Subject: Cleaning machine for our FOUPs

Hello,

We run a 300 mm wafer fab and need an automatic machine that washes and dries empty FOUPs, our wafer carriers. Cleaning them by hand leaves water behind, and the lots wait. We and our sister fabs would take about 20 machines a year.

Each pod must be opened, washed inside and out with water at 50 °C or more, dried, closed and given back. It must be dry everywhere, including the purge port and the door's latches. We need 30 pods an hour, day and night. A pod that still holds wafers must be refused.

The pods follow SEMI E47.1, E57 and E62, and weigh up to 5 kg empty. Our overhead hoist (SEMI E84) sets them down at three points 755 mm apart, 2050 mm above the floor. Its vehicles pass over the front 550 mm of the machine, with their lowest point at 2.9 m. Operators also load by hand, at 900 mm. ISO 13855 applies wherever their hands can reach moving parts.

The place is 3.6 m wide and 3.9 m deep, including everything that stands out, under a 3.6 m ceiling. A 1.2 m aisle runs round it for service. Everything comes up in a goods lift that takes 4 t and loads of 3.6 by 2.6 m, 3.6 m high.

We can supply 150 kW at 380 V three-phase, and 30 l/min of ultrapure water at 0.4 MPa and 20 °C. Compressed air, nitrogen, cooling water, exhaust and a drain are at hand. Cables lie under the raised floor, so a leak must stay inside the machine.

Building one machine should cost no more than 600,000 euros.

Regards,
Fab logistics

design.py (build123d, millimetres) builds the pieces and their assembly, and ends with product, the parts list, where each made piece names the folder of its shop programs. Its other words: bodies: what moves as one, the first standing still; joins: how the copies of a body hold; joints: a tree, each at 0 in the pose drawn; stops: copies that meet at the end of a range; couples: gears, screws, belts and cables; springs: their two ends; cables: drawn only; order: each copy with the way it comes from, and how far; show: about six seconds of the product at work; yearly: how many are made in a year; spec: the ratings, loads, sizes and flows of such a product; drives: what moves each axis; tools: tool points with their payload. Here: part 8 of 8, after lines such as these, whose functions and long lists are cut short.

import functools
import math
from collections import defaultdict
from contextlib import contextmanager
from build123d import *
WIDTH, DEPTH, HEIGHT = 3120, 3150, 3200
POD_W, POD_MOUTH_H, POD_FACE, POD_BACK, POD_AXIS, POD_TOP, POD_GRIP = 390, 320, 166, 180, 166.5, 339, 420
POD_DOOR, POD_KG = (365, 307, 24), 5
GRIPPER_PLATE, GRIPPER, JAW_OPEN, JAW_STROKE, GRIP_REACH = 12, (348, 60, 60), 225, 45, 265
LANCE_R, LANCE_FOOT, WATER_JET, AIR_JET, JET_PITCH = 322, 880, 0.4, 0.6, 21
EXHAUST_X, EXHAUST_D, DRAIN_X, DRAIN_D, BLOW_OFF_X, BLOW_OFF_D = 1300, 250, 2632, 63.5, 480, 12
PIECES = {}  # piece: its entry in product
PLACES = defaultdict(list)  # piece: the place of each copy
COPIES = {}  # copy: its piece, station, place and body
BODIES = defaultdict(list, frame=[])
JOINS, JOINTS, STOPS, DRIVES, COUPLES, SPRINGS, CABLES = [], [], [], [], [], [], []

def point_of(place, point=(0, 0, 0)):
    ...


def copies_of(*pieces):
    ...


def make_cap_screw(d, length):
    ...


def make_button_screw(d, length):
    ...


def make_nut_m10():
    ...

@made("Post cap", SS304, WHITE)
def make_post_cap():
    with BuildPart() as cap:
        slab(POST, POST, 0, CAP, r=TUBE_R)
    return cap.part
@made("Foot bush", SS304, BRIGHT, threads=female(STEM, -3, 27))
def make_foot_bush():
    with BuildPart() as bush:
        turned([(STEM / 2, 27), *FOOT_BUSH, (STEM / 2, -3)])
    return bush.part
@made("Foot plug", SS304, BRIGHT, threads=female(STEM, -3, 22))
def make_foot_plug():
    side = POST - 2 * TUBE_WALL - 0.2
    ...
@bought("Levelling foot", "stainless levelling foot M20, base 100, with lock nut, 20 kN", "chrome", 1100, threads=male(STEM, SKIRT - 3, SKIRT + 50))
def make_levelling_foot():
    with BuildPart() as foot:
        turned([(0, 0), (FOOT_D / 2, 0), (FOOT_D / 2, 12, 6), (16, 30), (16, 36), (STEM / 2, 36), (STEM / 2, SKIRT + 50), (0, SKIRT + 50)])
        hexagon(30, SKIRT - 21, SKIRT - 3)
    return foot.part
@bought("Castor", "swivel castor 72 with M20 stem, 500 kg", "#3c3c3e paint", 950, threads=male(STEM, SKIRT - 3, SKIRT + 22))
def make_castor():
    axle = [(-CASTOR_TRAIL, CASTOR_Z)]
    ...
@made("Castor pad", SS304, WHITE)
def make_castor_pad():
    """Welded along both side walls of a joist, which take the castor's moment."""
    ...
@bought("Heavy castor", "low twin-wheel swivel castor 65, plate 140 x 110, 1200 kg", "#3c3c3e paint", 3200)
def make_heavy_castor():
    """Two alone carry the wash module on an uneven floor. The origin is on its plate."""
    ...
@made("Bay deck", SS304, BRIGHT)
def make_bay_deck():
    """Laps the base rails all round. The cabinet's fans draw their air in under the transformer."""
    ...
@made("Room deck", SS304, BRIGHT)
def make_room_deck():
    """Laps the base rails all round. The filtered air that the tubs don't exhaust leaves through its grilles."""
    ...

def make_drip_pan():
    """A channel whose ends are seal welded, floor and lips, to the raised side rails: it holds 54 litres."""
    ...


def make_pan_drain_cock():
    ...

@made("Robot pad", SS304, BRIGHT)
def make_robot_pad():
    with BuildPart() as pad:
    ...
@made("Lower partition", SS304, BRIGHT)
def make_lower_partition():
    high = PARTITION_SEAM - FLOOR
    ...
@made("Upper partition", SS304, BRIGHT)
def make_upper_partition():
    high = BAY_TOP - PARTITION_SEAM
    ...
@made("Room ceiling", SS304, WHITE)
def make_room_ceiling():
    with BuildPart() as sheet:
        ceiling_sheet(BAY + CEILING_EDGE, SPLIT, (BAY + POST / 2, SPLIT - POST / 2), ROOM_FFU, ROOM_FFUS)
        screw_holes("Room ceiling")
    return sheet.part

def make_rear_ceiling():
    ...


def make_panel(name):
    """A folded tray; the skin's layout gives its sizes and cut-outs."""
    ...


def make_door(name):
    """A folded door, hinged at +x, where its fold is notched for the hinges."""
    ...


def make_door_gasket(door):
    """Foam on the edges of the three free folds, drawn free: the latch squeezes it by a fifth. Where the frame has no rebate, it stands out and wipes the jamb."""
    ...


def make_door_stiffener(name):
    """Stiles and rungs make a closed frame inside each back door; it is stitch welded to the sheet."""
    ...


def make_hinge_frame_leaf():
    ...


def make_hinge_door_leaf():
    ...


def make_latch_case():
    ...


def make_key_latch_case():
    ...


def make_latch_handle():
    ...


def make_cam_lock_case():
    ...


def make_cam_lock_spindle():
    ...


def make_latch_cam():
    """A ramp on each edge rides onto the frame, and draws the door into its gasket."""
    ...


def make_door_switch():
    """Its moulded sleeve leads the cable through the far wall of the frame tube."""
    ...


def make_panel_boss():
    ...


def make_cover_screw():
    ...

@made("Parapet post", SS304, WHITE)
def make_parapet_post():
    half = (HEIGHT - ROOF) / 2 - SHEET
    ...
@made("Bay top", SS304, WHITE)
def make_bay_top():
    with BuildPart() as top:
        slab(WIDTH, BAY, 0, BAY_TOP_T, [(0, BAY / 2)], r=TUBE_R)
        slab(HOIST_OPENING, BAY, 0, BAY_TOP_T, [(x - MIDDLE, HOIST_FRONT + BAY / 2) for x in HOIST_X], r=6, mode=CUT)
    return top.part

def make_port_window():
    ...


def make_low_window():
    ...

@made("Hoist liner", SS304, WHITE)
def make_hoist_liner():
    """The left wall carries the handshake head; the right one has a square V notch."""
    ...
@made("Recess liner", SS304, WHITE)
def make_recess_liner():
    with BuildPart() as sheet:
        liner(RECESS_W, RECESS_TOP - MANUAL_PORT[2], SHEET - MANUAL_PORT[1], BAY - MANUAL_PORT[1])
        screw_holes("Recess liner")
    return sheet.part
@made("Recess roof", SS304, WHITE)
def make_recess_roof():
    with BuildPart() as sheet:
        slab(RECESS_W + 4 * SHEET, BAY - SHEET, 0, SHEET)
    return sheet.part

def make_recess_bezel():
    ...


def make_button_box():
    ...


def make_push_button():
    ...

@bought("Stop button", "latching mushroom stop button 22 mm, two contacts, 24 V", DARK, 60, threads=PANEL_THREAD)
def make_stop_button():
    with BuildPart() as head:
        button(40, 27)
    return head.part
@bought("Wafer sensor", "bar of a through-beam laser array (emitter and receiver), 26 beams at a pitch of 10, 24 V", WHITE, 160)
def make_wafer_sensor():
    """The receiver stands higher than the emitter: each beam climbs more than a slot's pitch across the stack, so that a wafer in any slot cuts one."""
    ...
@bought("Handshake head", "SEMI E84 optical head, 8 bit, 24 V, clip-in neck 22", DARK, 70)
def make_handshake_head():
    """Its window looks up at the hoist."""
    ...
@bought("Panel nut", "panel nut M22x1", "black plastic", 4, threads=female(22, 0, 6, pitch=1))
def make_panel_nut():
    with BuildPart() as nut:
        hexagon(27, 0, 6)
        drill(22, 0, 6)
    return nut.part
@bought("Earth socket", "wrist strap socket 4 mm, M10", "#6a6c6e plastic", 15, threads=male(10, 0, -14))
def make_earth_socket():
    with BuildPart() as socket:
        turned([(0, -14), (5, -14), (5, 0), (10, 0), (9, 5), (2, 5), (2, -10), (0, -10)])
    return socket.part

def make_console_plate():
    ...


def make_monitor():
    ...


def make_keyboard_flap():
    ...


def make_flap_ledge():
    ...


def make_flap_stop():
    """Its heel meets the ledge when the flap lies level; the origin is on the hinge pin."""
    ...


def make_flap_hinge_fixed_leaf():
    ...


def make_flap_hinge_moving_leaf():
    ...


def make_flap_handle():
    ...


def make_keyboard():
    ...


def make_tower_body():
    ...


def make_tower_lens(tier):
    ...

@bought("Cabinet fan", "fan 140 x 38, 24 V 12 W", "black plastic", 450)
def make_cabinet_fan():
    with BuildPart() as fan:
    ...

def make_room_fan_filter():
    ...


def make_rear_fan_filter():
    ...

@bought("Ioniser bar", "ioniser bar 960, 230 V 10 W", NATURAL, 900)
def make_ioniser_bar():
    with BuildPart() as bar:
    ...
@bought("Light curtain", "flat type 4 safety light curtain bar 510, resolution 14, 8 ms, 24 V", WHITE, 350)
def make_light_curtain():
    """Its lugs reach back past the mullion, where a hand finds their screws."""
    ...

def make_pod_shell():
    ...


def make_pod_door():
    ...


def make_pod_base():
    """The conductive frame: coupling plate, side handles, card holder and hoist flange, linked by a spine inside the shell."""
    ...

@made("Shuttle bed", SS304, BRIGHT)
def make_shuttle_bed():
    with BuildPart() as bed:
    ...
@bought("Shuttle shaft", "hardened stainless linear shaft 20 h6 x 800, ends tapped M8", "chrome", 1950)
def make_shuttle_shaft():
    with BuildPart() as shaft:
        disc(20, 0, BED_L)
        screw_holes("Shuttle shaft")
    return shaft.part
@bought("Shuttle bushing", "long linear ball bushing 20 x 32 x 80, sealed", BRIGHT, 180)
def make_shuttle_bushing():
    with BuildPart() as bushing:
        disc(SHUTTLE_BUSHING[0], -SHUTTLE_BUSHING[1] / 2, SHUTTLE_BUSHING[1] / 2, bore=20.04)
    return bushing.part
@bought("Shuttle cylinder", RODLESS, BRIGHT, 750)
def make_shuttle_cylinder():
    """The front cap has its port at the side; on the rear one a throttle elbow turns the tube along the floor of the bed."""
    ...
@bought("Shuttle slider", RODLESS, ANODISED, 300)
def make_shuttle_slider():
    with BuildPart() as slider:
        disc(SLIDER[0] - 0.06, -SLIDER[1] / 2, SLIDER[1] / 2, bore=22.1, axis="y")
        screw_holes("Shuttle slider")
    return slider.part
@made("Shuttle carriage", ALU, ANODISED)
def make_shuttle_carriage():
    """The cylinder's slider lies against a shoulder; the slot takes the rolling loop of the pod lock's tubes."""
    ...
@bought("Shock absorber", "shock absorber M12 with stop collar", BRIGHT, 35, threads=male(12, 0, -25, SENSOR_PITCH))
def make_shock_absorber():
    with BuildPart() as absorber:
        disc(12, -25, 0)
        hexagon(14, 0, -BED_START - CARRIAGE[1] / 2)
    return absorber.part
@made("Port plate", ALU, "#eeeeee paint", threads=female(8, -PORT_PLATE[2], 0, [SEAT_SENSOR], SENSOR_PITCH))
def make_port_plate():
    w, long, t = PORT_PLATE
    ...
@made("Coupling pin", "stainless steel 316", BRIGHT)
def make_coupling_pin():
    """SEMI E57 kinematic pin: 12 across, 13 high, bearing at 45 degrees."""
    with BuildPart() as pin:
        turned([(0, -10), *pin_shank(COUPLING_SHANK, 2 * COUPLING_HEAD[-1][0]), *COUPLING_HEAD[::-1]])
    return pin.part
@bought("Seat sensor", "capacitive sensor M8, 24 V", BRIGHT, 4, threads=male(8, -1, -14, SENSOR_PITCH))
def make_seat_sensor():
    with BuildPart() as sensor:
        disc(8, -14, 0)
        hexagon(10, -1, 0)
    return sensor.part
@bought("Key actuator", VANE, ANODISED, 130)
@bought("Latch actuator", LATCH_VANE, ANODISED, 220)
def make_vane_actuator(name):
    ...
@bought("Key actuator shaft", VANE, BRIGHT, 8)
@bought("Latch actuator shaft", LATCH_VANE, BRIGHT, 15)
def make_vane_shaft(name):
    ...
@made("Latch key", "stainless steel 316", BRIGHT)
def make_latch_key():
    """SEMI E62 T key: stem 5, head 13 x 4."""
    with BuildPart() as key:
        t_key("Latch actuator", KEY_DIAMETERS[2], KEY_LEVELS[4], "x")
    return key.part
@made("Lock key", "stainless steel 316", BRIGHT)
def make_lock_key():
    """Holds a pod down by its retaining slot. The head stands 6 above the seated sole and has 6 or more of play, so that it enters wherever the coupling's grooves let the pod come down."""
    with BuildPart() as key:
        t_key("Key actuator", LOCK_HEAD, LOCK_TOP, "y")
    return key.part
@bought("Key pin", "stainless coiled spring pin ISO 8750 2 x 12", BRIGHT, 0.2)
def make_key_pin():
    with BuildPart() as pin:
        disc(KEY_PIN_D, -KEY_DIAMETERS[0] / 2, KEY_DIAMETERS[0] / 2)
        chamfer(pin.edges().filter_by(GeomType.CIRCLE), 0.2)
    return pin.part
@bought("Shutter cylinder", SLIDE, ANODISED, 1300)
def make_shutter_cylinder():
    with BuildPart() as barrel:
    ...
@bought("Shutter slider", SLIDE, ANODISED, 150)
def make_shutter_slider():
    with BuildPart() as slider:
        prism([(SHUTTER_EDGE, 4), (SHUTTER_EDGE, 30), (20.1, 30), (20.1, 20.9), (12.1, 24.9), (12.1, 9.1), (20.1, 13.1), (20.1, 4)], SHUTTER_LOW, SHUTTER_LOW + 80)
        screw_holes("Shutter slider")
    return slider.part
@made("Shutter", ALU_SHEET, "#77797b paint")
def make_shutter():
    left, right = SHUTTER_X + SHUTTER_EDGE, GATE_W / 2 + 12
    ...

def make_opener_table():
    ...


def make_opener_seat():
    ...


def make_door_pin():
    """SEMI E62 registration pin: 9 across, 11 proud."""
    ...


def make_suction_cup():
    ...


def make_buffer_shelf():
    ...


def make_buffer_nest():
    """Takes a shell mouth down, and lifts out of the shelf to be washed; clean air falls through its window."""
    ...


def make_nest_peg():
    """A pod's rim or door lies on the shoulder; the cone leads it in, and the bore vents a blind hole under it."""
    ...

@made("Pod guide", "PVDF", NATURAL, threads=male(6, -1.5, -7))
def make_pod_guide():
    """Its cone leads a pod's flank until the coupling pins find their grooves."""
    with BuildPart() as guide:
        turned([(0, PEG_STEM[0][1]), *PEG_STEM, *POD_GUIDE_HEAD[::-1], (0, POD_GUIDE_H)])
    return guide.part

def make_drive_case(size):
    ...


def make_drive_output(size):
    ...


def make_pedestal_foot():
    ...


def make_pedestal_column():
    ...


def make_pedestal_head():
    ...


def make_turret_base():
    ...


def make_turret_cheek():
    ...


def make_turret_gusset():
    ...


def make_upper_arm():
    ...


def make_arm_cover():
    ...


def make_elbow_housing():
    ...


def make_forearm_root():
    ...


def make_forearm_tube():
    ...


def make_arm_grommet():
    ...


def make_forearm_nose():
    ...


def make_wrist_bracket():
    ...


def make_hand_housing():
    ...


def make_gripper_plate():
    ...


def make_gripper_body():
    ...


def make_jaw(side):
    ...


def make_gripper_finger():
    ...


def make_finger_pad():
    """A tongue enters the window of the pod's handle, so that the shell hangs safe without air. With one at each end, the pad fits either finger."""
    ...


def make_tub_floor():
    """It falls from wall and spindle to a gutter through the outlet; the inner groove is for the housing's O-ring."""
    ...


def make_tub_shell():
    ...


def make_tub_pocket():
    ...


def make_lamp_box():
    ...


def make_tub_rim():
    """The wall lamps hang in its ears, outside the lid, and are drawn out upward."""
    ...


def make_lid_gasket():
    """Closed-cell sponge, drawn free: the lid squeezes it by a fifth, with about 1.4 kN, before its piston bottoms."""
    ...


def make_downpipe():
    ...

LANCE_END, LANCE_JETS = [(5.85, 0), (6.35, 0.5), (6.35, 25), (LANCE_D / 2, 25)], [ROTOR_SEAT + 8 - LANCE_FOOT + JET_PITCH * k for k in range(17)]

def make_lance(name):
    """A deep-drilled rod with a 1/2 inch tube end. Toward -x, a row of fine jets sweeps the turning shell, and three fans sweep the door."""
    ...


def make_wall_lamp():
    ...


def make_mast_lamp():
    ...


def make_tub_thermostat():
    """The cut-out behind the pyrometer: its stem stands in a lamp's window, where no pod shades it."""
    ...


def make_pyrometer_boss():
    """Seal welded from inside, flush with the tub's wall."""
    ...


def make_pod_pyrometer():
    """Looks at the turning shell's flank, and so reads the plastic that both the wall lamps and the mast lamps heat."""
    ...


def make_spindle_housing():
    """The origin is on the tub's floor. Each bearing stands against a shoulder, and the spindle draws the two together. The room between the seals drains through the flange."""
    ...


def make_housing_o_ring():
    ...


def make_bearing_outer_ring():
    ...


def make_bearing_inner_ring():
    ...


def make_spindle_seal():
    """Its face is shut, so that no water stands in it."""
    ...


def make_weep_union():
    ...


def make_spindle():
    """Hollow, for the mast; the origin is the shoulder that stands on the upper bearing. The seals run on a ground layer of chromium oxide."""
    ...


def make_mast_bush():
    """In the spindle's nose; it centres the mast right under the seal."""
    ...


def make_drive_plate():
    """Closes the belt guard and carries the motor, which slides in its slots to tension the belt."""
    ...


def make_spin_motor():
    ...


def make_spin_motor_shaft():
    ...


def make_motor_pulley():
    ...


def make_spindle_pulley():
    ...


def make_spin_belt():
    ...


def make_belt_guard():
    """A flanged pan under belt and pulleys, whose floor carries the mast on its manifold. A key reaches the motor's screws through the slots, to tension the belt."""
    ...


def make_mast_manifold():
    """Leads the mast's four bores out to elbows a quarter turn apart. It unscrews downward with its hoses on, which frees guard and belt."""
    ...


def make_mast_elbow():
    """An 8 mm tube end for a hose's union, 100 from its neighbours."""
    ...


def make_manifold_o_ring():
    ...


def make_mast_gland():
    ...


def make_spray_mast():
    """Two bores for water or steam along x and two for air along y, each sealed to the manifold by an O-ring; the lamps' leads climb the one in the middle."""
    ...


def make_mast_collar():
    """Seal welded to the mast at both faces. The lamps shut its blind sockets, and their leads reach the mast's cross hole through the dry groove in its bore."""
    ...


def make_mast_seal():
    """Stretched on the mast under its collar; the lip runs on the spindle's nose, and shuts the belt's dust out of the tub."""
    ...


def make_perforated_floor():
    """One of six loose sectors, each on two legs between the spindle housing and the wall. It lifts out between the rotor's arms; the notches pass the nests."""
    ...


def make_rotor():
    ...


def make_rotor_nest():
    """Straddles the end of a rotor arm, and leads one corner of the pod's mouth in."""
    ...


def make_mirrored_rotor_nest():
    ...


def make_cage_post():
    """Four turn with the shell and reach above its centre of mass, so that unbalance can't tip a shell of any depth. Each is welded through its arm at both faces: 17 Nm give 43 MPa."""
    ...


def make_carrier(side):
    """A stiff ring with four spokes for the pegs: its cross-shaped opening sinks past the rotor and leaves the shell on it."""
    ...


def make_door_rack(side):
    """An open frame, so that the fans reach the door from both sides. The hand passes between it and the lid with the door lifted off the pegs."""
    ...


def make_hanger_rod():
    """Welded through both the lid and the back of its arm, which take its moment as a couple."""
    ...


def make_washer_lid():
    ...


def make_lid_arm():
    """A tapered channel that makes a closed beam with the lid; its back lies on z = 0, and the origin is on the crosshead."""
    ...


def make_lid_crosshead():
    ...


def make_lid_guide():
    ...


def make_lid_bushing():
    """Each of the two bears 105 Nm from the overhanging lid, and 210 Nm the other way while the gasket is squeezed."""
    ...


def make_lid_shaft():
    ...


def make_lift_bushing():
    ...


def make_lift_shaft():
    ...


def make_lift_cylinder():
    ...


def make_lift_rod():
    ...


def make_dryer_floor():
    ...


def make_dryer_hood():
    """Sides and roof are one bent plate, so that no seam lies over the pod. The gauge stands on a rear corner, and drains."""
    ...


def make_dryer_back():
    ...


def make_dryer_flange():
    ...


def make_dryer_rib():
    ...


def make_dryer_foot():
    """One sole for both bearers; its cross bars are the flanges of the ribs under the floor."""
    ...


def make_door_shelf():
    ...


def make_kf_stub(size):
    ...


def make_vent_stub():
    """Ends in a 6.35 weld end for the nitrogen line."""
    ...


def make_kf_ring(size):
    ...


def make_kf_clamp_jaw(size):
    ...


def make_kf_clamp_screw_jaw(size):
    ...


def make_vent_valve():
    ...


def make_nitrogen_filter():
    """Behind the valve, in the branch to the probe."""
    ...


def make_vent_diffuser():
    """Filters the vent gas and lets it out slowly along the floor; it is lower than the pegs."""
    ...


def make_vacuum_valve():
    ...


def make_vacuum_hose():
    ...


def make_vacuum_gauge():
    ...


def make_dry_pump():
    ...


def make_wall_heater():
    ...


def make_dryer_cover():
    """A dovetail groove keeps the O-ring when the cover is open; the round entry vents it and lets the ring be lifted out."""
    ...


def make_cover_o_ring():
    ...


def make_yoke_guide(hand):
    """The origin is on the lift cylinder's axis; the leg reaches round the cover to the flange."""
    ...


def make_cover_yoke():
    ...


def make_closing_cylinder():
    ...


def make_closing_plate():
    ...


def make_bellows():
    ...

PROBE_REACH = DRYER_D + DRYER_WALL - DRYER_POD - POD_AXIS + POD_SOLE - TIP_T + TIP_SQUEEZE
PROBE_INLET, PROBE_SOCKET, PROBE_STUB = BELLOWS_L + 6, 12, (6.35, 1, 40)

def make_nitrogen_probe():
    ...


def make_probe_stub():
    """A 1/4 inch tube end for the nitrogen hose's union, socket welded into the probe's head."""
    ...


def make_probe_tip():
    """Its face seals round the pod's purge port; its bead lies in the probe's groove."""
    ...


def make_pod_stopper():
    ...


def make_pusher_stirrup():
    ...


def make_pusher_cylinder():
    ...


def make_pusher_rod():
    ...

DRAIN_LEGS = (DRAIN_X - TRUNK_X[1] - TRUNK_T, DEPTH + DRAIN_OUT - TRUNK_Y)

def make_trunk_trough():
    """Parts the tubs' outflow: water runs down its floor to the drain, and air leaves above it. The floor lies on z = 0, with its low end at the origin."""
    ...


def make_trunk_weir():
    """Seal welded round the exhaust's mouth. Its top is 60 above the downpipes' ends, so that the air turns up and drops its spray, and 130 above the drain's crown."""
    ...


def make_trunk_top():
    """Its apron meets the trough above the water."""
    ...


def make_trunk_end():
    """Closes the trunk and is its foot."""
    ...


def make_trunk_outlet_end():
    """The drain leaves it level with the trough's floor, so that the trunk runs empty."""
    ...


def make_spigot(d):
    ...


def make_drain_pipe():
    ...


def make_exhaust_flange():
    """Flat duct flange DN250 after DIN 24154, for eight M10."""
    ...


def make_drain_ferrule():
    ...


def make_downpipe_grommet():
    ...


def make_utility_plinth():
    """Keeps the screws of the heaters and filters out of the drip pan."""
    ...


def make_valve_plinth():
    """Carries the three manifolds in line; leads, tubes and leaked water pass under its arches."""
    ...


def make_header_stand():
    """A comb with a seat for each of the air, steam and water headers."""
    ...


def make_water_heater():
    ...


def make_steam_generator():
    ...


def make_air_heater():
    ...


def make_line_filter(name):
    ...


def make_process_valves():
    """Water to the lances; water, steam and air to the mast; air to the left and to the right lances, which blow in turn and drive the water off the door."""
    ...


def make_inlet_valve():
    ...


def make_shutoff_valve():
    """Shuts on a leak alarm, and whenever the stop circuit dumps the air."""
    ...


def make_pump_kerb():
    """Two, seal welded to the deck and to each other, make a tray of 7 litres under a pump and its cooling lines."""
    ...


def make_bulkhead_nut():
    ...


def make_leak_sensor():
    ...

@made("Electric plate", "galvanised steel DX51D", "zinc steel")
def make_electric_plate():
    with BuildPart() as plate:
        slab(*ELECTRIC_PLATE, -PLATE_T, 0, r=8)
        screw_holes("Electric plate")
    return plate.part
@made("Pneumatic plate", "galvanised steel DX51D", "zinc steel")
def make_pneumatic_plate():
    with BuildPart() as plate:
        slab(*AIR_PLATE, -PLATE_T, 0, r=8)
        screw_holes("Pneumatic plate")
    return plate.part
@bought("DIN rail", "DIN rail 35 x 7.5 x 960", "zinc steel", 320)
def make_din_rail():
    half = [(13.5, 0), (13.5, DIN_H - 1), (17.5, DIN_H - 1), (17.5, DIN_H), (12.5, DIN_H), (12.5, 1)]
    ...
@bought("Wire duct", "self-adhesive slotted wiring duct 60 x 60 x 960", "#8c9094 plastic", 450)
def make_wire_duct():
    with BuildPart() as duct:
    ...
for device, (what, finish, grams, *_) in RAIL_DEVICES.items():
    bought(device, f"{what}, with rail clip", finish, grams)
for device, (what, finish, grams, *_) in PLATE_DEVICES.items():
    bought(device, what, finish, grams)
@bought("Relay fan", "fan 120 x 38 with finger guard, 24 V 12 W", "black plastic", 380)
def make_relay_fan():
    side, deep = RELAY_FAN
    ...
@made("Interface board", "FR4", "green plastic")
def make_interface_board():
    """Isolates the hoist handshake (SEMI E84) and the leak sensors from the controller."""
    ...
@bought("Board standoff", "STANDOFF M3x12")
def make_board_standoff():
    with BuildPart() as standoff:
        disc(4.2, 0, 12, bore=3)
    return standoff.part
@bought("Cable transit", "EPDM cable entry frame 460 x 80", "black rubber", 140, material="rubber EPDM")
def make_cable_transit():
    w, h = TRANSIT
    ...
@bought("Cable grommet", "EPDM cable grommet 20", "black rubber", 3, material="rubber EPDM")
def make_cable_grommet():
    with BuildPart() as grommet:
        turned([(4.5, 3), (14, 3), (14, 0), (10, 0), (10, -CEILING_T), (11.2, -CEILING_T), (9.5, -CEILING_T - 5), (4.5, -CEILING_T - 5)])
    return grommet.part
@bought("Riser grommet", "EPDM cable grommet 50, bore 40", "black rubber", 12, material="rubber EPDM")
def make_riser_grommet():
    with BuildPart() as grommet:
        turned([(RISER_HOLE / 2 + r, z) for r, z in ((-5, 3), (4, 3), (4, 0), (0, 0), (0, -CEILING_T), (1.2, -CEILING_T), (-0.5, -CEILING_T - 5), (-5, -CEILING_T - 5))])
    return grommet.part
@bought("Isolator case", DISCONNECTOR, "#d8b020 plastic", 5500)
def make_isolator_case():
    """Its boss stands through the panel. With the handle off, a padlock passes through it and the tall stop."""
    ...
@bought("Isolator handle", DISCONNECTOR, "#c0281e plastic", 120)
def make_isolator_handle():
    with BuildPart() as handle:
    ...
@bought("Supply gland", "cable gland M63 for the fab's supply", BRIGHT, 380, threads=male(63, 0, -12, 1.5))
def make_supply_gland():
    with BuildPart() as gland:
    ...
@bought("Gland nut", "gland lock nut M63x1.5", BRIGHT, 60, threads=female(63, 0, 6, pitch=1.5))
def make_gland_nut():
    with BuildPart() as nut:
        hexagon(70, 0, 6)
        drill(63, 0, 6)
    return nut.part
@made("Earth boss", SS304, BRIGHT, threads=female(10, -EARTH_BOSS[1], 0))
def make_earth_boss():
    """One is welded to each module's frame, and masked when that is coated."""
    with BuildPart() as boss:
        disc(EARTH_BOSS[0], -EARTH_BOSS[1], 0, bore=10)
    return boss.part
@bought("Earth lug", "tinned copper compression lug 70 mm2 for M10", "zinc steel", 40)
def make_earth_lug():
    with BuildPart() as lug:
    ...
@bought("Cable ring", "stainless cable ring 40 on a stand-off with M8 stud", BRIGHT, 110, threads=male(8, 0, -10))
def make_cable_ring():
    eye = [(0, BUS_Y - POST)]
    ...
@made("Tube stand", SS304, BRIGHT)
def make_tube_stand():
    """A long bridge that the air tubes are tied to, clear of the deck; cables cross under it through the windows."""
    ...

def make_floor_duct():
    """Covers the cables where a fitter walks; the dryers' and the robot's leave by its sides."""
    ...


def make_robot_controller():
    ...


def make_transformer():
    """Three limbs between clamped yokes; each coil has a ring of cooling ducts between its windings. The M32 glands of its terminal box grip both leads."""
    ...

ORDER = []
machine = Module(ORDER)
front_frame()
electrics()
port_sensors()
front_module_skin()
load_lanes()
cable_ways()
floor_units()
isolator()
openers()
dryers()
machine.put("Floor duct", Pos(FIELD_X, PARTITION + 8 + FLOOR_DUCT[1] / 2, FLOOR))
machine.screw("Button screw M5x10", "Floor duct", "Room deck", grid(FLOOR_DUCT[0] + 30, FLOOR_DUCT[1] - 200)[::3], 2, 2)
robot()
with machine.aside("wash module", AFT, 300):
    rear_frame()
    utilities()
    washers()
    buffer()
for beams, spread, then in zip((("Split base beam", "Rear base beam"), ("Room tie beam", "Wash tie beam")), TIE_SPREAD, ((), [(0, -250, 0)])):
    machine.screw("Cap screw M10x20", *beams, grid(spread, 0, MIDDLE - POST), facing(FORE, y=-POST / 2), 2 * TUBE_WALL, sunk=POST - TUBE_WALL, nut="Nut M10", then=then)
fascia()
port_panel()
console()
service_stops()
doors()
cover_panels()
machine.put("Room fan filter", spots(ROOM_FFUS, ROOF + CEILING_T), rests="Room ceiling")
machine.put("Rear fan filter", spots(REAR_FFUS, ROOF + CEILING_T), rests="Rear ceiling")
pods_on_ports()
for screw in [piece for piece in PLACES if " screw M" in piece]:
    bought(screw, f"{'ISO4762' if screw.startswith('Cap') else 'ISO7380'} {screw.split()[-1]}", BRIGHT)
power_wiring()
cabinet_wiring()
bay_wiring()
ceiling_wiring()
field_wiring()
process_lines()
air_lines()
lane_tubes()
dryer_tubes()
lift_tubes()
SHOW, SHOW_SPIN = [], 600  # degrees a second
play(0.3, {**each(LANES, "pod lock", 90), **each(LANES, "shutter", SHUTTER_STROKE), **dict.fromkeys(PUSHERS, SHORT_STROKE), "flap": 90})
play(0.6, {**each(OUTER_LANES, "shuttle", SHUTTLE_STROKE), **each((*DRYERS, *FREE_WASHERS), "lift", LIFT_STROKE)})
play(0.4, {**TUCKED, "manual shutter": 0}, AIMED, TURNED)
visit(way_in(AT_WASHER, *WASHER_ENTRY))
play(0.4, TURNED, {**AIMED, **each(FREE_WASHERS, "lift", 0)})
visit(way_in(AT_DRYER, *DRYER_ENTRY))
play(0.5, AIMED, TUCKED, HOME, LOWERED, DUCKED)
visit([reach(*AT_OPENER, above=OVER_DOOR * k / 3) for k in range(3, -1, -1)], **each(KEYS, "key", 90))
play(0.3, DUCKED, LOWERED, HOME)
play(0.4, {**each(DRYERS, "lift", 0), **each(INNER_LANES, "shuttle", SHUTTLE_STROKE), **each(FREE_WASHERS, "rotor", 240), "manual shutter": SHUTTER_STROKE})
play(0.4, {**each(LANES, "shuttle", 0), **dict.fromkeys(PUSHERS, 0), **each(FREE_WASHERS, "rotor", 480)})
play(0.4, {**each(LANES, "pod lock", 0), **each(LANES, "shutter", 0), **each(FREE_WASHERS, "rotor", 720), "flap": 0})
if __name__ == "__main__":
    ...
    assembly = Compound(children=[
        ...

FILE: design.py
        *[place * make_robot_controller() for place in PLACES["Robot controller"]],  # Robot controller
        *[place * make_transformer() for place in PLACES["Transformer"]],  # Transformer
        *[place * make_opener_seat() for place in PLACES["Opener seat"]],  # Opener seat
        *[place * make_opener_table() for place in PLACES["Opener table"]],  # Opener table
        *[place * make_door_pin() for place in PLACES["Door pin"]],  # Door pin
        *[place * make_suction_cup() for place in PLACES["Suction cup"]],  # Suction cup
        *[place * make_dry_pump() for place in PLACES["Dry pump"]],  # Dry pump
        *[place * make_kf_ring(40) for place in PLACES["KF40 ring"]],  # KF40 ring
        *[place * make_vacuum_hose() for place in PLACES["Vacuum hose"]],  # Vacuum hose
        *[place * make_vacuum_valve() for place in PLACES["Vacuum valve"]],  # Vacuum valve
        *[place * make_kf_clamp_jaw(40) for place in PLACES["KF40 clamp jaw"]],  # KF40 clamp jaw
        *[place * make_kf_clamp_screw_jaw(40) for place in PLACES["KF40 clamp screw jaw"]],  # KF40 clamp screw jaw
        *[place * make_dryer_floor() for place in PLACES["Dryer floor"]],  # Dryer floor
        *[place * make_dryer_hood() for place in PLACES["Dryer hood"]],  # Dryer hood
        *[place * make_door_shelf() for place in PLACES["Door shelf"]],  # Door shelf
        *[place * make_dryer_back() for place in PLACES["Dryer back"]],  # Dryer back
        *[place * make_dryer_flange() for place in PLACES["Dryer flange"]],  # Dryer flange
        *[place * make_dryer_rib() for place in PLACES["Dryer rib"]],  # Dryer rib
        *[place * make_dryer_foot() for place in PLACES["Dryer foot"]],  # Dryer foot
        *[place * make_kf_stub(40) for place in PLACES["Pump stub"]],  # Pump stub
        *[place * make_kf_stub(16) for place in PLACES["Gauge stub"]],  # Gauge stub
        *[place * make_vent_stub() for place in PLACES["Vent stub"]],  # Vent stub
        *[place * make_vent_valve() for place in PLACES["Vent valve"]],  # Vent valve
        *[place * make_nitrogen_filter() for place in PLACES["Nitrogen filter"]],  # Nitrogen filter
        *[place * make_vent_diffuser() for place in PLACES["Vent diffuser"]],  # Vent diffuser
        *[place * make_bellows() for place in PLACES["Bellows"]],  # Bellows
        *[place * make_nitrogen_probe() for place in PLACES["Nitrogen probe"]],  # Nitrogen probe
        *[place * make_probe_stub() for place in PLACES["Probe stub"]],  # Probe stub
        *[place * make_probe_tip() for place in PLACES["Probe tip"]],  # Probe tip
        *[place * make_pusher_stirrup() for place in PLACES["Pusher stirrup"]],  # Pusher stirrup
        *[place * make_pusher_cylinder() for place in PLACES["Pusher cylinder"]],  # Pusher cylinder
        *[place * make_pusher_rod() for place in PLACES["Pusher rod"]],  # Pusher rod
        *[place * make_wall_heater() for place in PLACES["Wall heater"]],  # Wall heater
        *[place * make_nest_peg() for place in PLACES["Nest peg"]],  # Nest peg
        *[place * make_kf_ring(16) for place in PLACES["KF16 ring"]],  # KF16 ring
        *[place * make_vacuum_gauge() for place in PLACES["Vacuum gauge"]],  # Vacuum gauge
        *[place * make_kf_clamp_jaw(16) for place in PLACES["KF16 clamp jaw"]],  # KF16 clamp jaw
        *[place * make_kf_clamp_screw_jaw(16) for place in PLACES["KF16 clamp screw jaw"]],  # KF16 clamp screw jaw
        *[place * make_dryer_cover() for place in PLACES["Dryer cover"]],  # Dryer cover
        *[place * make_pod_stopper() for place in PLACES["Pod stopper"]],  # Pod stopper
        *[place * make_cover_o_ring() for place in PLACES["Cover O-ring"]],  # Cover O-ring
        *[place * make_closing_cylinder() for place in PLACES["Closing cylinder"]],  # Closing cylinder
        *[place * make_closing_plate() for place in PLACES["Closing plate"]],  # Closing plate
        *[place * make_yoke_guide("Left") for place in PLACES["Left yoke guide"]],  # Left yoke guide
        *[place * make_lift_bushing() for place in PLACES["Lift bushing"]],  # Lift bushing
        *[place * make_lift_cylinder() for place in PLACES["Lift cylinder"]],  # Lift cylinder
        *[place * make_lift_rod() for place in PLACES["Lift rod"]],  # Lift rod
        *[place * make_yoke_guide("Right") for place in PLACES["Right yoke guide"]],  # Right yoke guide
        *[place * make_cover_yoke() for place in PLACES["Cover yoke"]],  # Cover yoke
        *[place * make_lift_shaft() for place in PLACES["Lift shaft"]],  # Lift shaft
        *[place * make_floor_duct() for place in PLACES["Floor duct"]],  # Floor duct
        *[place * make_pedestal_foot() for place in PLACES["Pedestal foot"]],  # Pedestal foot
        *[place * make_pedestal_column() for place in PLACES["Pedestal column"]],  # Pedestal column
        *[place * make_pedestal_head() for place in PLACES["Pedestal head"]],  # Pedestal head
        *[place * make_drive_case("Large") for place in PLACES["Large drive case"]],  # Large drive case
        *[place * make_drive_output("Large") for place in PLACES["Large drive output"]],  # Large drive output
        *[place * make_turret_base() for place in PLACES["Turret base"]],  # Turret base
        *[place * make_turret_cheek() for place in PLACES["Turret cheek"]],  # Turret cheek
        *[place * make_turret_gusset() for place in PLACES["Turret gusset"]],  # Turret gusset
        *[place * make_upper_arm() for place in PLACES["Upper arm"]],  # Upper arm
        *[place * make_arm_cover() for place in PLACES["Arm cover"]],  # Arm cover
        *[place * make_forearm_root() for place in PLACES["Forearm root"]],  # Forearm root
        *[place * make_forearm_tube() for place in PLACES["Forearm tube"]],  # Forearm tube
        *[place * make_forearm_nose() for place in PLACES["Forearm nose"]],  # Forearm nose
        *[place * make_arm_grommet() for place in PLACES["Arm grommet"]],  # Arm grommet
        *[place * make_elbow_housing() for place in PLACES["Elbow housing"]],  # Elbow housing
        *[place * make_drive_case("Medium") for place in PLACES["Medium drive case"]],  # Medium drive case
        *[place * make_drive_output("Medium") for place in PLACES["Medium drive output"]],  # Medium drive output
        *[place * make_drive_case("Small") for place in PLACES["Small drive case"]],  # Small drive case
        *[place * make_drive_output("Small") for place in PLACES["Small drive output"]],  # Small drive output
        *[place * make_wrist_bracket() for place in PLACES["Wrist bracket"]],  # Wrist bracket
        *[place * make_hand_housing() for place in PLACES["Hand housing"]],  # Hand housing
        *[place * make_gripper_plate() for place in PLACES["Gripper plate"]],  # Gripper plate
        *[place * make_gripper_body() for place in PLACES["Gripper body"]],  # Gripper body
        *[place * make_jaw(-1) for place in PLACES["Left jaw"]],  # Left jaw
        *[place * make_jaw(1) for place in PLACES["Right jaw"]],  # Right jaw
        *[place * make_gripper_finger() for place in PLACES["Gripper finger"]],  # Gripper finger
        *[place * make_finger_pad() for place in PLACES["Finger pad"]],  # Finger pad
        *[place * make_drip_pan() for place in PLACES["Drip pan"]],  # Drip pan
        *[place * make_pan_drain_cock() for place in PLACES["Pan drain cock"]],  # Pan drain cock
        *[place * make_rear_ceiling() for place in PLACES["Rear ceiling"]],  # Rear ceiling
        *[place * make_trunk_trough() for place in PLACES["Trunk trough"]],  # Trunk trough
        *[place * make_trunk_weir() for place in PLACES["Trunk weir"]],  # Trunk weir
        *[place * make_trunk_top() for place in PLACES["Trunk top"]],  # Trunk top
        *[place * make_trunk_end() for place in PLACES["Trunk end"]],  # Trunk end
        *[place * make_trunk_outlet_end() for place in PLACES["Trunk outlet end"]],  # Trunk outlet end
        *[place * make_spigot(EXHAUST_D) for place in PLACES["Exhaust pipe"]],  # Exhaust pipe
        *[place * make_drain_pipe() for place in PLACES["Drain pipe"]],  # Drain pipe
        *[place * make_exhaust_flange() for place in PLACES["Exhaust flange"]],  # Exhaust flange

        *[place * make_drain_ferrule() for place in PLACES["Drain ferrule"]],  # Drain ferrule
        *[place * make_utility_plinth() for place in PLACES["Utility plinth"]],  # Utility plinth
        *[place * make_valve_plinth() for place in PLACES["Valve plinth"]],  # Valve plinth
        *[place * make_header_stand() for place in PLACES["Header stand"]],  # Header stand
        *[place * make_downpipe_grommet() for place in PLACES["Downpipe grommet"]],  # Downpipe grommet
        *[place * make_panel("Wash low panel") for place in PLACES["Wash low panel"]],  # Wash low panel
        *[place * make_panel("Wash middle panel") for place in PLACES["Wash middle panel"]],  # Wash middle panel
        *[place * make_panel("Wash top panel") for place in PLACES["Wash top panel"]],  # Wash top panel
        *[place * make_panel("Wash right panel") for place in PLACES["Wash right panel"]],  # Wash right panel
        *[place * make_panel("Left plinth panel") for place in PLACES["Left plinth panel"]],  # Left plinth panel
        *[place * make_panel("Middle plinth panel") for place in PLACES["Middle plinth panel"]],  # Middle plinth panel
        *[place * make_panel("Right plinth panel") for place in PLACES["Right plinth panel"]],  # Right plinth panel
        *[place * make_panel("Wash parapet") for place in PLACES["Wash parapet"]],  # Wash parapet
        *[place * make_inlet_valve() for place in PLACES["Air inlet"]],  # Air inlet
        *[place * make_bulkhead_nut() for place in PLACES["Bulkhead nut"]],  # Bulkhead nut
        *[place * make_inlet_valve() for place in PLACES["Nitrogen inlet"]],  # Nitrogen inlet
        *[place * make_inlet_valve() for place in PLACES["Water inlet"]],  # Water inlet
        *[place * make_inlet_valve() for place in PLACES["Cooling inlet"]],  # Cooling inlet
        *[place * make_line_filter("Air filter") for place in PLACES["Air filter"]],  # Air filter
        *[place * make_air_heater() for place in PLACES["Air heater"]],  # Air heater
        *[place * make_steam_generator() for place in PLACES["Steam generator"]],  # Steam generator
        *[place * make_line_filter("Water filter") for place in PLACES["Water filter"]],  # Water filter
        *[place * make_water_heater() for place in PLACES["Water heater"]],  # Water heater
        *[place * make_process_valves() for place in PLACES["Process valves"]],  # Process valves
        *[place * make_leak_sensor() for place in PLACES["Leak sensor"]],  # Leak sensor
        *[place * make_shutoff_valve() for place in PLACES["Shutoff valve"]],  # Shutoff valve
        *[place * make_pump_kerb() for place in PLACES["Pump kerb"]],  # Pump kerb
        *[place * make_lid_guide() for place in PLACES["Lid guide"]],  # Lid guide
        *[place * make_lid_bushing() for place in PLACES["Lid bushing"]],  # Lid bushing
        *[place * make_lid_shaft() for place in PLACES["Lid shaft"]],  # Lid shaft
        *[place * make_tub_floor() for place in PLACES["Tub floor"]],  # Tub floor
        *[place * make_tub_shell() for place in PLACES["Tub shell"]],  # Tub shell
        *[place * make_tub_pocket() for place in PLACES["Tub pocket"]],  # Tub pocket
        *[place * make_lamp_box() for place in PLACES["Lamp box"]],  # Lamp box
        *[place * make_tub_rim() for place in PLACES["Tub rim"]],  # Tub rim
        *[place * make_lance("Spray lance") for place in PLACES["Spray lance"]],  # Spray lance
        *[place * make_lance("Air lance") for place in PLACES["Air lance"]],  # Air lance
        *[place * make_downpipe() for place in PLACES["Downpipe"]],  # Downpipe
        *[place * make_wall_lamp() for place in PLACES["Wall lamp"]],  # Wall lamp
        *[place * make_tub_thermostat() for place in PLACES["Tub thermostat"]],  # Tub thermostat
        *[place * make_pyrometer_boss() for place in PLACES["Pyrometer boss"]],  # Pyrometer boss
        *[place * make_pod_pyrometer() for place in PLACES["Pod pyrometer"]],  # Pod pyrometer
        *[place * make_weep_union() for place in PLACES["Weep union"]],  # Weep union
        *[place * make_housing_o_ring() for place in PLACES["Housing O-ring"]],  # Housing O-ring
        *[place * make_spindle_housing() for place in PLACES["Spindle housing"]],  # Spindle housing
        *[place * make_bearing_outer_ring() for place in PLACES["Bearing outer ring"]],  # Bearing outer ring
        *[place * make_bearing_inner_ring() for place in PLACES["Bearing inner ring"]],  # Bearing inner ring
        *[place * make_spindle_seal() for place in PLACES["Spindle seal"]],  # Spindle seal
        *[place * make_perforated_floor() for place in PLACES["Perforated floor"]],  # Perforated floor
        *[place * make_spindle() for place in PLACES["Spindle"]],  # Spindle
        *[place * make_mast_bush() for place in PLACES["Mast bush"]],  # Mast bush
        *[place * make_drive_plate() for place in PLACES["Drive plate"]],  # Drive plate
        *[place * make_spin_motor() for place in PLACES["Spin motor"]],  # Spin motor
        *[place * make_spin_motor_shaft() for place in PLACES["Spin motor shaft"]],  # Spin motor shaft
        *[place * make_spindle_pulley() for place in PLACES["Spindle pulley"]],  # Spindle pulley
        *[place * make_motor_pulley() for place in PLACES["Motor pulley"]],  # Motor pulley
        *[place * make_spin_belt() for place in PLACES["Spin belt"]],  # Spin belt
        *[place * make_rotor() for place in PLACES["Rotor"]],  # Rotor
        *[place * make_rotor_nest() for place in PLACES["Rotor nest"]],  # Rotor nest
        *[place * make_mirrored_rotor_nest() for place in PLACES["Mirrored rotor nest"]],  # Mirrored rotor nest
        *[place * make_cage_post() for place in PLACES["Cage post"]],  # Cage post
        *[place * make_belt_guard() for place in PLACES["Belt guard"]],  # Belt guard
        *[place * make_mast_gland() for place in PLACES["Mast gland"]],  # Mast gland
        *[place * make_mast_manifold() for place in PLACES["Mast manifold"]],  # Mast manifold
        *[place * make_mast_elbow() for place in PLACES["Mast elbow"]],  # Mast elbow
        *[place * make_manifold_o_ring() for place in PLACES["Manifold O-ring"]],  # Manifold O-ring
        *[place * make_spray_mast() for place in PLACES["Spray mast"]],  # Spray mast
        *[place * make_mast_collar() for place in PLACES["Mast collar"]],  # Mast collar
        *[place * make_mast_seal() for place in PLACES["Mast seal"]],  # Mast seal
        *[place * make_mast_lamp() for place in PLACES["Mast lamp"]],  # Mast lamp
        *[place * make_carrier("Left") for place in PLACES["Left carrier"]],  # Left carrier
        *[place * make_hanger_rod() for place in PLACES["Hanger rod"]],  # Hanger rod
        *[place * make_door_rack("Left") for place in PLACES["Left door rack"]],  # Left door rack
        *[place * make_carrier("Middle") for place in PLACES["Middle carrier"]],  # Middle carrier
        *[place * make_door_rack("Middle") for place in PLACES["Middle door rack"]],  # Middle door rack
        *[place * make_carrier("Right") for place in PLACES["Right carrier"]],  # Right carrier
        *[place * make_door_rack("Right") for place in PLACES["Right door rack"]],  # Right door rack
        *[place * make_lid_gasket() for place in PLACES["Lid gasket"]],  # Lid gasket
        *[place * make_washer_lid() for place in PLACES["Washer lid"]],  # Washer lid
        *[place * make_lid_arm() for place in PLACES["Lid arm"]],  # Lid arm
        *[place * make_lid_crosshead() for place in PLACES["Lid crosshead"]],  # Lid crosshead
        *[place * make_buffer_shelf() for place in PLACES["Buffer shelf"]],  # Buffer shelf
        *[place * make_buffer_nest() for place in PLACES["Buffer nest"]],  # Buffer nest
        *[place * make_panel("Fascia") for place in PLACES["Fascia"]],  # Fascia
        *[place * make_port_window() for place in PLACES["Port window"]],  # Port window
        *[place * make_tower_body() for place in PLACES["Tower body"]],  # Tower body
        *[place * make_tower_lens(0) for place in PLACES["Yellow lens"]],  # Yellow lens
        *[place * make_tower_lens(1) for place in PLACES["Amber lens"]],  # Amber lens
        *[place * make_tower_lens(2) for place in PLACES["Red lens"]],  # Red lens
        *[place * make_panel("Port panel") for place in PLACES["Port panel"]],  # Port panel
        *[place * make_panel_boss() for place in PLACES["Panel boss"]],  # Panel boss
        *[place * make_button_box() for place in PLACES["Button box"]],  # Button box
        *[place * make_recess_bezel() for place in PLACES["Recess bezel"]],  # Recess bezel
        *[place * make_push_button() for place in PLACES["Red button"]],  # Red button
        *[place * make_panel("Console panel") for place in PLACES["Console panel"]],  # Console panel
        *[place * make_console_plate() for place in PLACES["Console plate"]],  # Console plate
        *[place * make_monitor() for place in PLACES["Monitor"]],  # Monitor
        *[place * make_push_button() for place in PLACES["Black button"]],  # Black button
        *[place * make_flap_ledge() for place in PLACES["Flap ledge"]],  # Flap ledge
        *[place * make_keyboard_flap() for place in PLACES["Keyboard flap"]],  # Keyboard flap
        *[place * make_flap_stop() for place in PLACES["Flap stop"]],  # Flap stop
        *[place * make_flap_handle() for place in PLACES["Flap handle"]],  # Flap handle
        *[place * make_keyboard() for place in PLACES["Keyboard"]],  # Keyboard
        *[place * make_flap_hinge_fixed_leaf() for place in PLACES["Flap hinge fixed leaf"]],  # Flap hinge fixed leaf
        *[place * make_flap_hinge_moving_leaf() for place in PLACES["Flap hinge moving leaf"]],  # Flap hinge moving leaf
        *[place * make_door_switch() for place in PLACES["Door switch"]],  # Door switch
        *[place * make_hinge_frame_leaf() for place in PLACES["Hinge frame leaf"]],  # Hinge frame leaf
        *[place * make_hinge_door_leaf() for place in PLACES["Hinge door leaf"]],  # Hinge door leaf
        *[place * make_door("Port door") for place in PLACES["Port door"]],  # Port door
        *[place * make_door_gasket("Port door") for place in PLACES["Port door gasket"]],  # Port door gasket
        *[place * make_latch_case() for place in PLACES["Latch case"]],  # Latch case
        *[place * make_latch_handle() for place in PLACES["Latch handle"]],  # Latch handle
        *[place * make_latch_cam() for place in PLACES["Latch cam"]],  # Latch cam
        *[place * make_door("Service door") for place in PLACES["Service door"]],  # Service door
        *[place * make_door_gasket("Service door") for place in PLACES["Service door gasket"]],  # Service door gasket
        *[place * make_key_latch_case() for place in PLACES["Key latch case"]],  # Key latch case
        *[place * make_latch_handle() for place in PLACES["Key latch handle"]],  # Key latch handle
        *[place * make_cam_lock_case() for place in PLACES["Cam lock case"]],  # Cam lock case
        *[place * make_cam_lock_spindle() for place in PLACES["Cam lock spindle"]],  # Cam lock spindle
        *[place * make_door("High door") for place in PLACES["High door"]],  # High door
        *[place * make_door_gasket("High door") for place in PLACES["High door gasket"]],  # High door gasket
        *[place * make_door("Room door") for place in PLACES["Room door"]],  # Room door
        *[place * make_door_gasket("Room door") for place in PLACES["Room door gasket"]],  # Room door gasket
        *[place * make_door("Back door") for place in PLACES["Back door"]],  # Back door
        *[place * make_door_stiffener("Door stile") for place in PLACES["Door stile"]],  # Door stile
        *[place * make_door_stiffener("Door rung") for place in PLACES["Door rung"]],  # Door rung
        *[place * make_door_gasket("Back door") for place in PLACES["Back door gasket"]],  # Back door gasket
        *[place * make_panel("Low cover") for place in PLACES["Low cover"]],  # Low cover
        *[place * make_low_window() for place in PLACES["Low window"]],  # Low window
        *[place * make_panel("High cover") for place in PLACES["High cover"]],  # High cover
        *[place * make_cover_screw() for place in PLACES["Cover screw"]],  # Cover screw
        *[place * make_room_fan_filter() for place in PLACES["Room fan filter"]],  # Room fan filter
        *[place * make_rear_fan_filter() for place in PLACES["Rear fan filter"]],  # Rear fan filter
        *[place * make_pod_base() for place in PLACES["Pod base"]],  # Pod base
        *[place * make_pod_shell() for place in PLACES["Pod shell"]],  # Pod shell
        *[place * make_pod_door() for place in PLACES["Pod door"]],  # Pod door
        *[place * make_button_screw(4, 6) for place in PLACES["Button screw M4x6"]],  # Button screw M4x6
        *[place * make_button_screw(5, 10) for place in PLACES["Button screw M5x10"]],  # Button screw M5x10
        *[place * make_button_screw(3, 6) for place in PLACES["Button screw M3x6"]],  # Button screw M3x6
        *[place * make_cap_screw(8, 16) for place in PLACES["Cap screw M8x16"]],  # Cap screw M8x16
        *[place * make_button_screw(4, 10) for place in PLACES["Button screw M4x10"]],  # Button screw M4x10
        *[place * make_nut_m10() for place in PLACES["Nut M10"]],  # Nut M10
        *[place * make_cap_screw(4, 12) for place in PLACES["Cap screw M4x12"]],  # Cap screw M4x12
        *[place * make_cap_screw(6, 12) for place in PLACES["Cap screw M6x12"]],  # Cap screw M6x12
        *[place * make_button_screw(6, 12) for place in PLACES["Button screw M6x12"]],  # Button screw M6x12
        *[place * make_cap_screw(6, 40) for place in PLACES["Cap screw M6x40"]],  # Cap screw M6x40
        *[place * make_cap_screw(6, 30) for place in PLACES["Cap screw M6x30"]],  # Cap screw M6x30
        *[place * make_cap_screw(6, 16) for place in PLACES["Cap screw M6x16"]],  # Cap screw M6x16
        *[place * make_cap_screw(8, 20) for place in PLACES["Cap screw M8x20"]],  # Cap screw M8x20
        *[place * make_cap_screw(10, 35) for place in PLACES["Cap screw M10x35"]],  # Cap screw M10x35
        *[place * make_cap_screw(12, 30) for place in PLACES["Cap screw M12x30"]],  # Cap screw M12x30
        *[place * make_cap_screw(12, 45) for place in PLACES["Cap screw M12x45"]],  # Cap screw M12x45
        *[place * make_cap_screw(8, 30) for place in PLACES["Cap screw M8x30"]],  # Cap screw M8x30
        *[place * make_cap_screw(4, 55) for place in PLACES["Cap screw M4x55"]],  # Cap screw M4x55
        *[place * make_cap_screw(6, 20) for place in PLACES["Cap screw M6x20"]],  # Cap screw M6x20
        *[place * make_cap_screw(10, 90) for place in PLACES["Cap screw M10x90"]],  # Cap screw M10x90
        *[place * make_button_screw(6, 20) for place in PLACES["Button screw M6x20"]],  # Button screw M6x20
        *[place * make_cap_screw(10, 20) for place in PLACES["Cap screw M10x20"]],  # Cap screw M10x20
    ])

product = {
    "name": "Automatic FOUP cleaning machine",
    "yearly": 20,

    "pieces": {name: entry for name, entry in PIECES.items() if PLACES[name]},
    "bodies": BODIES,
    "joins": JOINS,
    "joints": JOINTS,
    "stops": STOPS,
    "couples": COUPLES,
    "springs": SPRINGS,
    "drives": DRIVES,
    "tools": [{"on": "Gripper body-1", "at": point_of(PLACES["Gripper plate"][0], (0, 0, GRIP_REACH)), "payload_kg": POD_KG},
              *({"on": plate, "at": point_of(COPIES[plate]["place"], (0, 0, POD_AXIS)), "payload_kg": POD_KG} for plate in copies_of("Port plate", "Rotor"))],
    # Supplies
    #   380 V three-phase, 200 A   fab, through the supply gland, the lockable isolator and the main breaker 250 A;
    #                              then 120 mm2 (284 A) through two safety contactors in series to the load breakers
    #                              Power cables are XLPE, 90 C; what they bear is given at 40 C, and in the floor duct x 0.65 for grouping
    #   230 V, 60 A                transformer 25 kVA and branch breakers; lamps, wall heaters and spin motors through two lamp contactors in series
    #   24 V, 20 A                 power supply on the top rail
    #   cooling water, 2 x 3 l/min fab, through the cooling inlet and its shutoff to both dry pumps
    # Load                         drive or input                    cable
    #   water heater 60 kW         breaker 100 A, heater relay 1     4 x 70 (115 A), d 36, floor duct
    #   air heater 18 kW           breaker 32 A, heater relay 2      4 x 10 (35 A), d 18, floor duct
    #   steam generator 12 kW      breaker 25 A, heater relay 3      4 x 6 (26 A), d 16, floor duct
    #   heaters' sensors, cut-outs controller and safety relay       d 6 to each of the three, floor duct, by the 24 V terminal strip
    #   transformer, 38 A in       branch breaker 40 A               4 x 10 (54 A), d 18
    #   transformer, 63 A out      branch breaker 63 A               4 x 16 (73 A), d 21
    #   lamps 3 x 5 kW             30 mA breakers, lamp relays       3 x 4, d 12, floor duct, looped from lamp to lamp
    #   tub thermostats            safety relay                      d 5, floor duct
    #   pod pyrometers             controller and safety relay       d 5, floor duct, by the 24 V terminal strip
    #   spin motors 3 x 750 W      branch breaker, servo drive       hybrid, d 10, floor duct
    #   dry pumps 2 x 2.2 kW       breakers 6 A                      4 x 2.5, d 12, floor duct
    #   wall heaters 4 x 600 W     lamp relays                       3 x 1, d 7, floor duct
    #   robot axes and brakes      breaker 16 A, robot controller    d 20, then hybrid with the gripper's air, d 14, through the hollow shafts
    #   gripper                    lower valve island                twin tube d 8 to the waist
    #   fan filters, ionisers      branch breakers                   3 x 1.5, d 9, roof riser
    #   vacuum gauges              controller, 24 V and 0 to 10 V    d 6, roof riser
    #   leak sensors               interface board, safety relay     d 4, floor duct, by the 24 V terminal strip
    #   water and cooling shutoffs lower valve island                pilot tubes d 8
    #   shuttle stop valve         safety relay                      d 5, along the bay
    #   relay fan, thermal switch  24 V supply, safety relay         d 5 and d 6 in the ducts
    #   stop buttons               safety relay                      d 5 along the bay, d 4 under the ceiling
    #   contactors, dump valve     safety relay                      d 6 in the ducts, d 5 along the bay
    #   cover switches             safety relay, trips main breaker  d 4, along the bay; d 6 in the ducts to its shunt trip
    #   monitor, computer, keys    24 V and network                  d 5, along the bay
    #   tower, cabinet fans        controller                        d 6 and d 5
    #   door switches, curtain     safety relay                      d 4, along the bay and under the ceiling
    #   seat and wafer sensors     controller                        d 4 along the bay, d 2 in a rolling loop to each shuttle
    #   reed switches              controller, valve islands         d 3 to each shuttle and shutter; signal pairs in the multi-core tubes to the lifts
    #   hoist handshake heads      interface board                   d 6 under the hoist lanes; ribbons d 7 to the controller
    #   cylinders, process valves  valve islands, 0.5 MPa            multi-core tubes d 8, twin tubes d 6 and d 4, d 2 to the pod locks
    #   washer and dryer lifts     lower valve island                two tubes 8 x 6 each, beside the multi-core tube
    #   suction cups               ejector of the lower island       d 4 from each opener's multi-core tube
    #   both frames                earth bar                         70 mm2, d 14, to a bare boss on each; the wash module's in the floor duct
    #   plates and doors           earth bar                         16 mm2, d 7; a 2.5 mm2 strap across one hinge of each door
    "cables": CABLES,
    "order": ORDER,
    "show": SHOW,
    # Output: three washers at 300 s a pod and two dryers at 200 s each give 36 pods an hour.
    # Rotor: 3000 rpm and 2.4 Nm through 24:96 give 750 rpm at most and 9.5 Nm; it is run at 300 rpm.
    # Lifts: a bore of 63 at 0.5 MPa gives 1560 N up and 1400 N down; a shuttle's bore of 20 gives 157 N.
    # Operator port: curtain, safety relay, stop valve and run-on take 55 ms, for which ISO 13855 asks 110 mm; the slot's edge is 126 behind the beams. Outward, 0.2 MPa give 63 N.
    # Heater relay: 490 W through 0.05 K/W lift its base 25 K over the cabinet's air.
    # Spray: 81 jets of 0.4, two of 0.6 and nine slits, 20.5 mm2, pass 21 l/min at the 0.3 MPa that reach them, one washer at a time; 60 kW warm that by 41 K.
    # The drain passes 180 l/min before the weir spills.
    # Air: the lower island has 14 valves 5/2 and 33 valves 3/2 on 31 of its 32 stations, the upper one the lanes' 12 valves 5/2.
    # Dryer: 100 m3/h draws its 120 litres down to 1 mbar in 30 s, plus the time that the water takes to boil off.
    "spec": {
        "grams": 4800000,
        "size": [WIDTH + 50, DEPTH + 160, HEIGHT],
        "volts": 380, "watts": 130000, "wafer": 300, "rpm": 300, "mbar": 1, "bar": 4, "range_c": [20, 80],
        "mates": [["Port plate-1", "load port"], ["Port plate-2", "load port"], ["Port plate-3", "load port"], ["Port plate-4", "load port"],
                  ["Opener table-1", "port door"], ["Opener table-2", "port door"], ["Pump stub-1", "KF40 flange"], ["Pump stub-2", "KF40 flange"],
                  ["Gauge stub-1", "KF16 flange"], ["Gauge stub-2", "KF16 flange"], ["Vent stub-1", "weld end 6.35"], ["Vent stub-2", "weld end 6.35"],
                  ["Rear fan filter-1", "FFU"]],
        "vacuum": copies_of("Dryer floor", "Dryer hood", "Dryer back", "Dryer flange", "Dryer cover"),
        "wetted": copies_of("Tub floor", "Tub shell", "Washer lid", "Spray lance", "Air lance", "Spray mast", "Mast manifold", "Mast elbow", "Rotor", "Rotor nest", "Mirrored rotor nest", "Cage post", "Spindle", "Downpipe", "Trunk trough"),
        "flows": [{"of": "water", "bar": 4, "in": point_of(PLACES["Spray lance"][0], (0, 0, 2)), "out": point_of(PLACES["Spray lance"][0], (-7, 0, LANCE_JETS[0])), "bore": WATER_JET},
                  {"of": "water", "bar": 0, "in": point_of(PLACES["Downpipe"][0], (0, 0, -5)), "out": point_of(PLACES["Drain pipe"][0], (DRAIN_LEGS[0], DRAIN_LEGS[1] - 5, 0)), "bore": 50},
                  {"of": "N2", "bar": 2, "in": point_of(PLACES["Probe stub"][0], (0, 0, PROBE_STUB[2] - 2)), "out": point_of(PLACES["Nitrogen probe"][0], (0, 0, -PROBE_REACH)), "bore": 3},
                  {"of": "N2", "bar": 1, "in": point_of(PLACES["Vent stub"][0], (0, 0, 2)), "out": point_of(PLACES["Pump stub"][0], (0, 0, 5)), "bore": 4}],
        "loads": [{"in": "Spray lance-1", "bar": 7}, {"in": "Spray mast-1", "bar": 7},
                  # the atmosphere presses on a dryer from all sides: the back balances the 32 kN on the cover
                  *({"in": f"Dryer {wall}-1", "bar": 1} for wall in ("hood", "back", "cover"))],
        "meets": ["ultrapure water", "steam", "N2"],
        "hot": {"Water heater-1": 60, "Air heater-1": 70, **dict.fromkeys(copies_of("Wall heater"), 80)},
    },
}
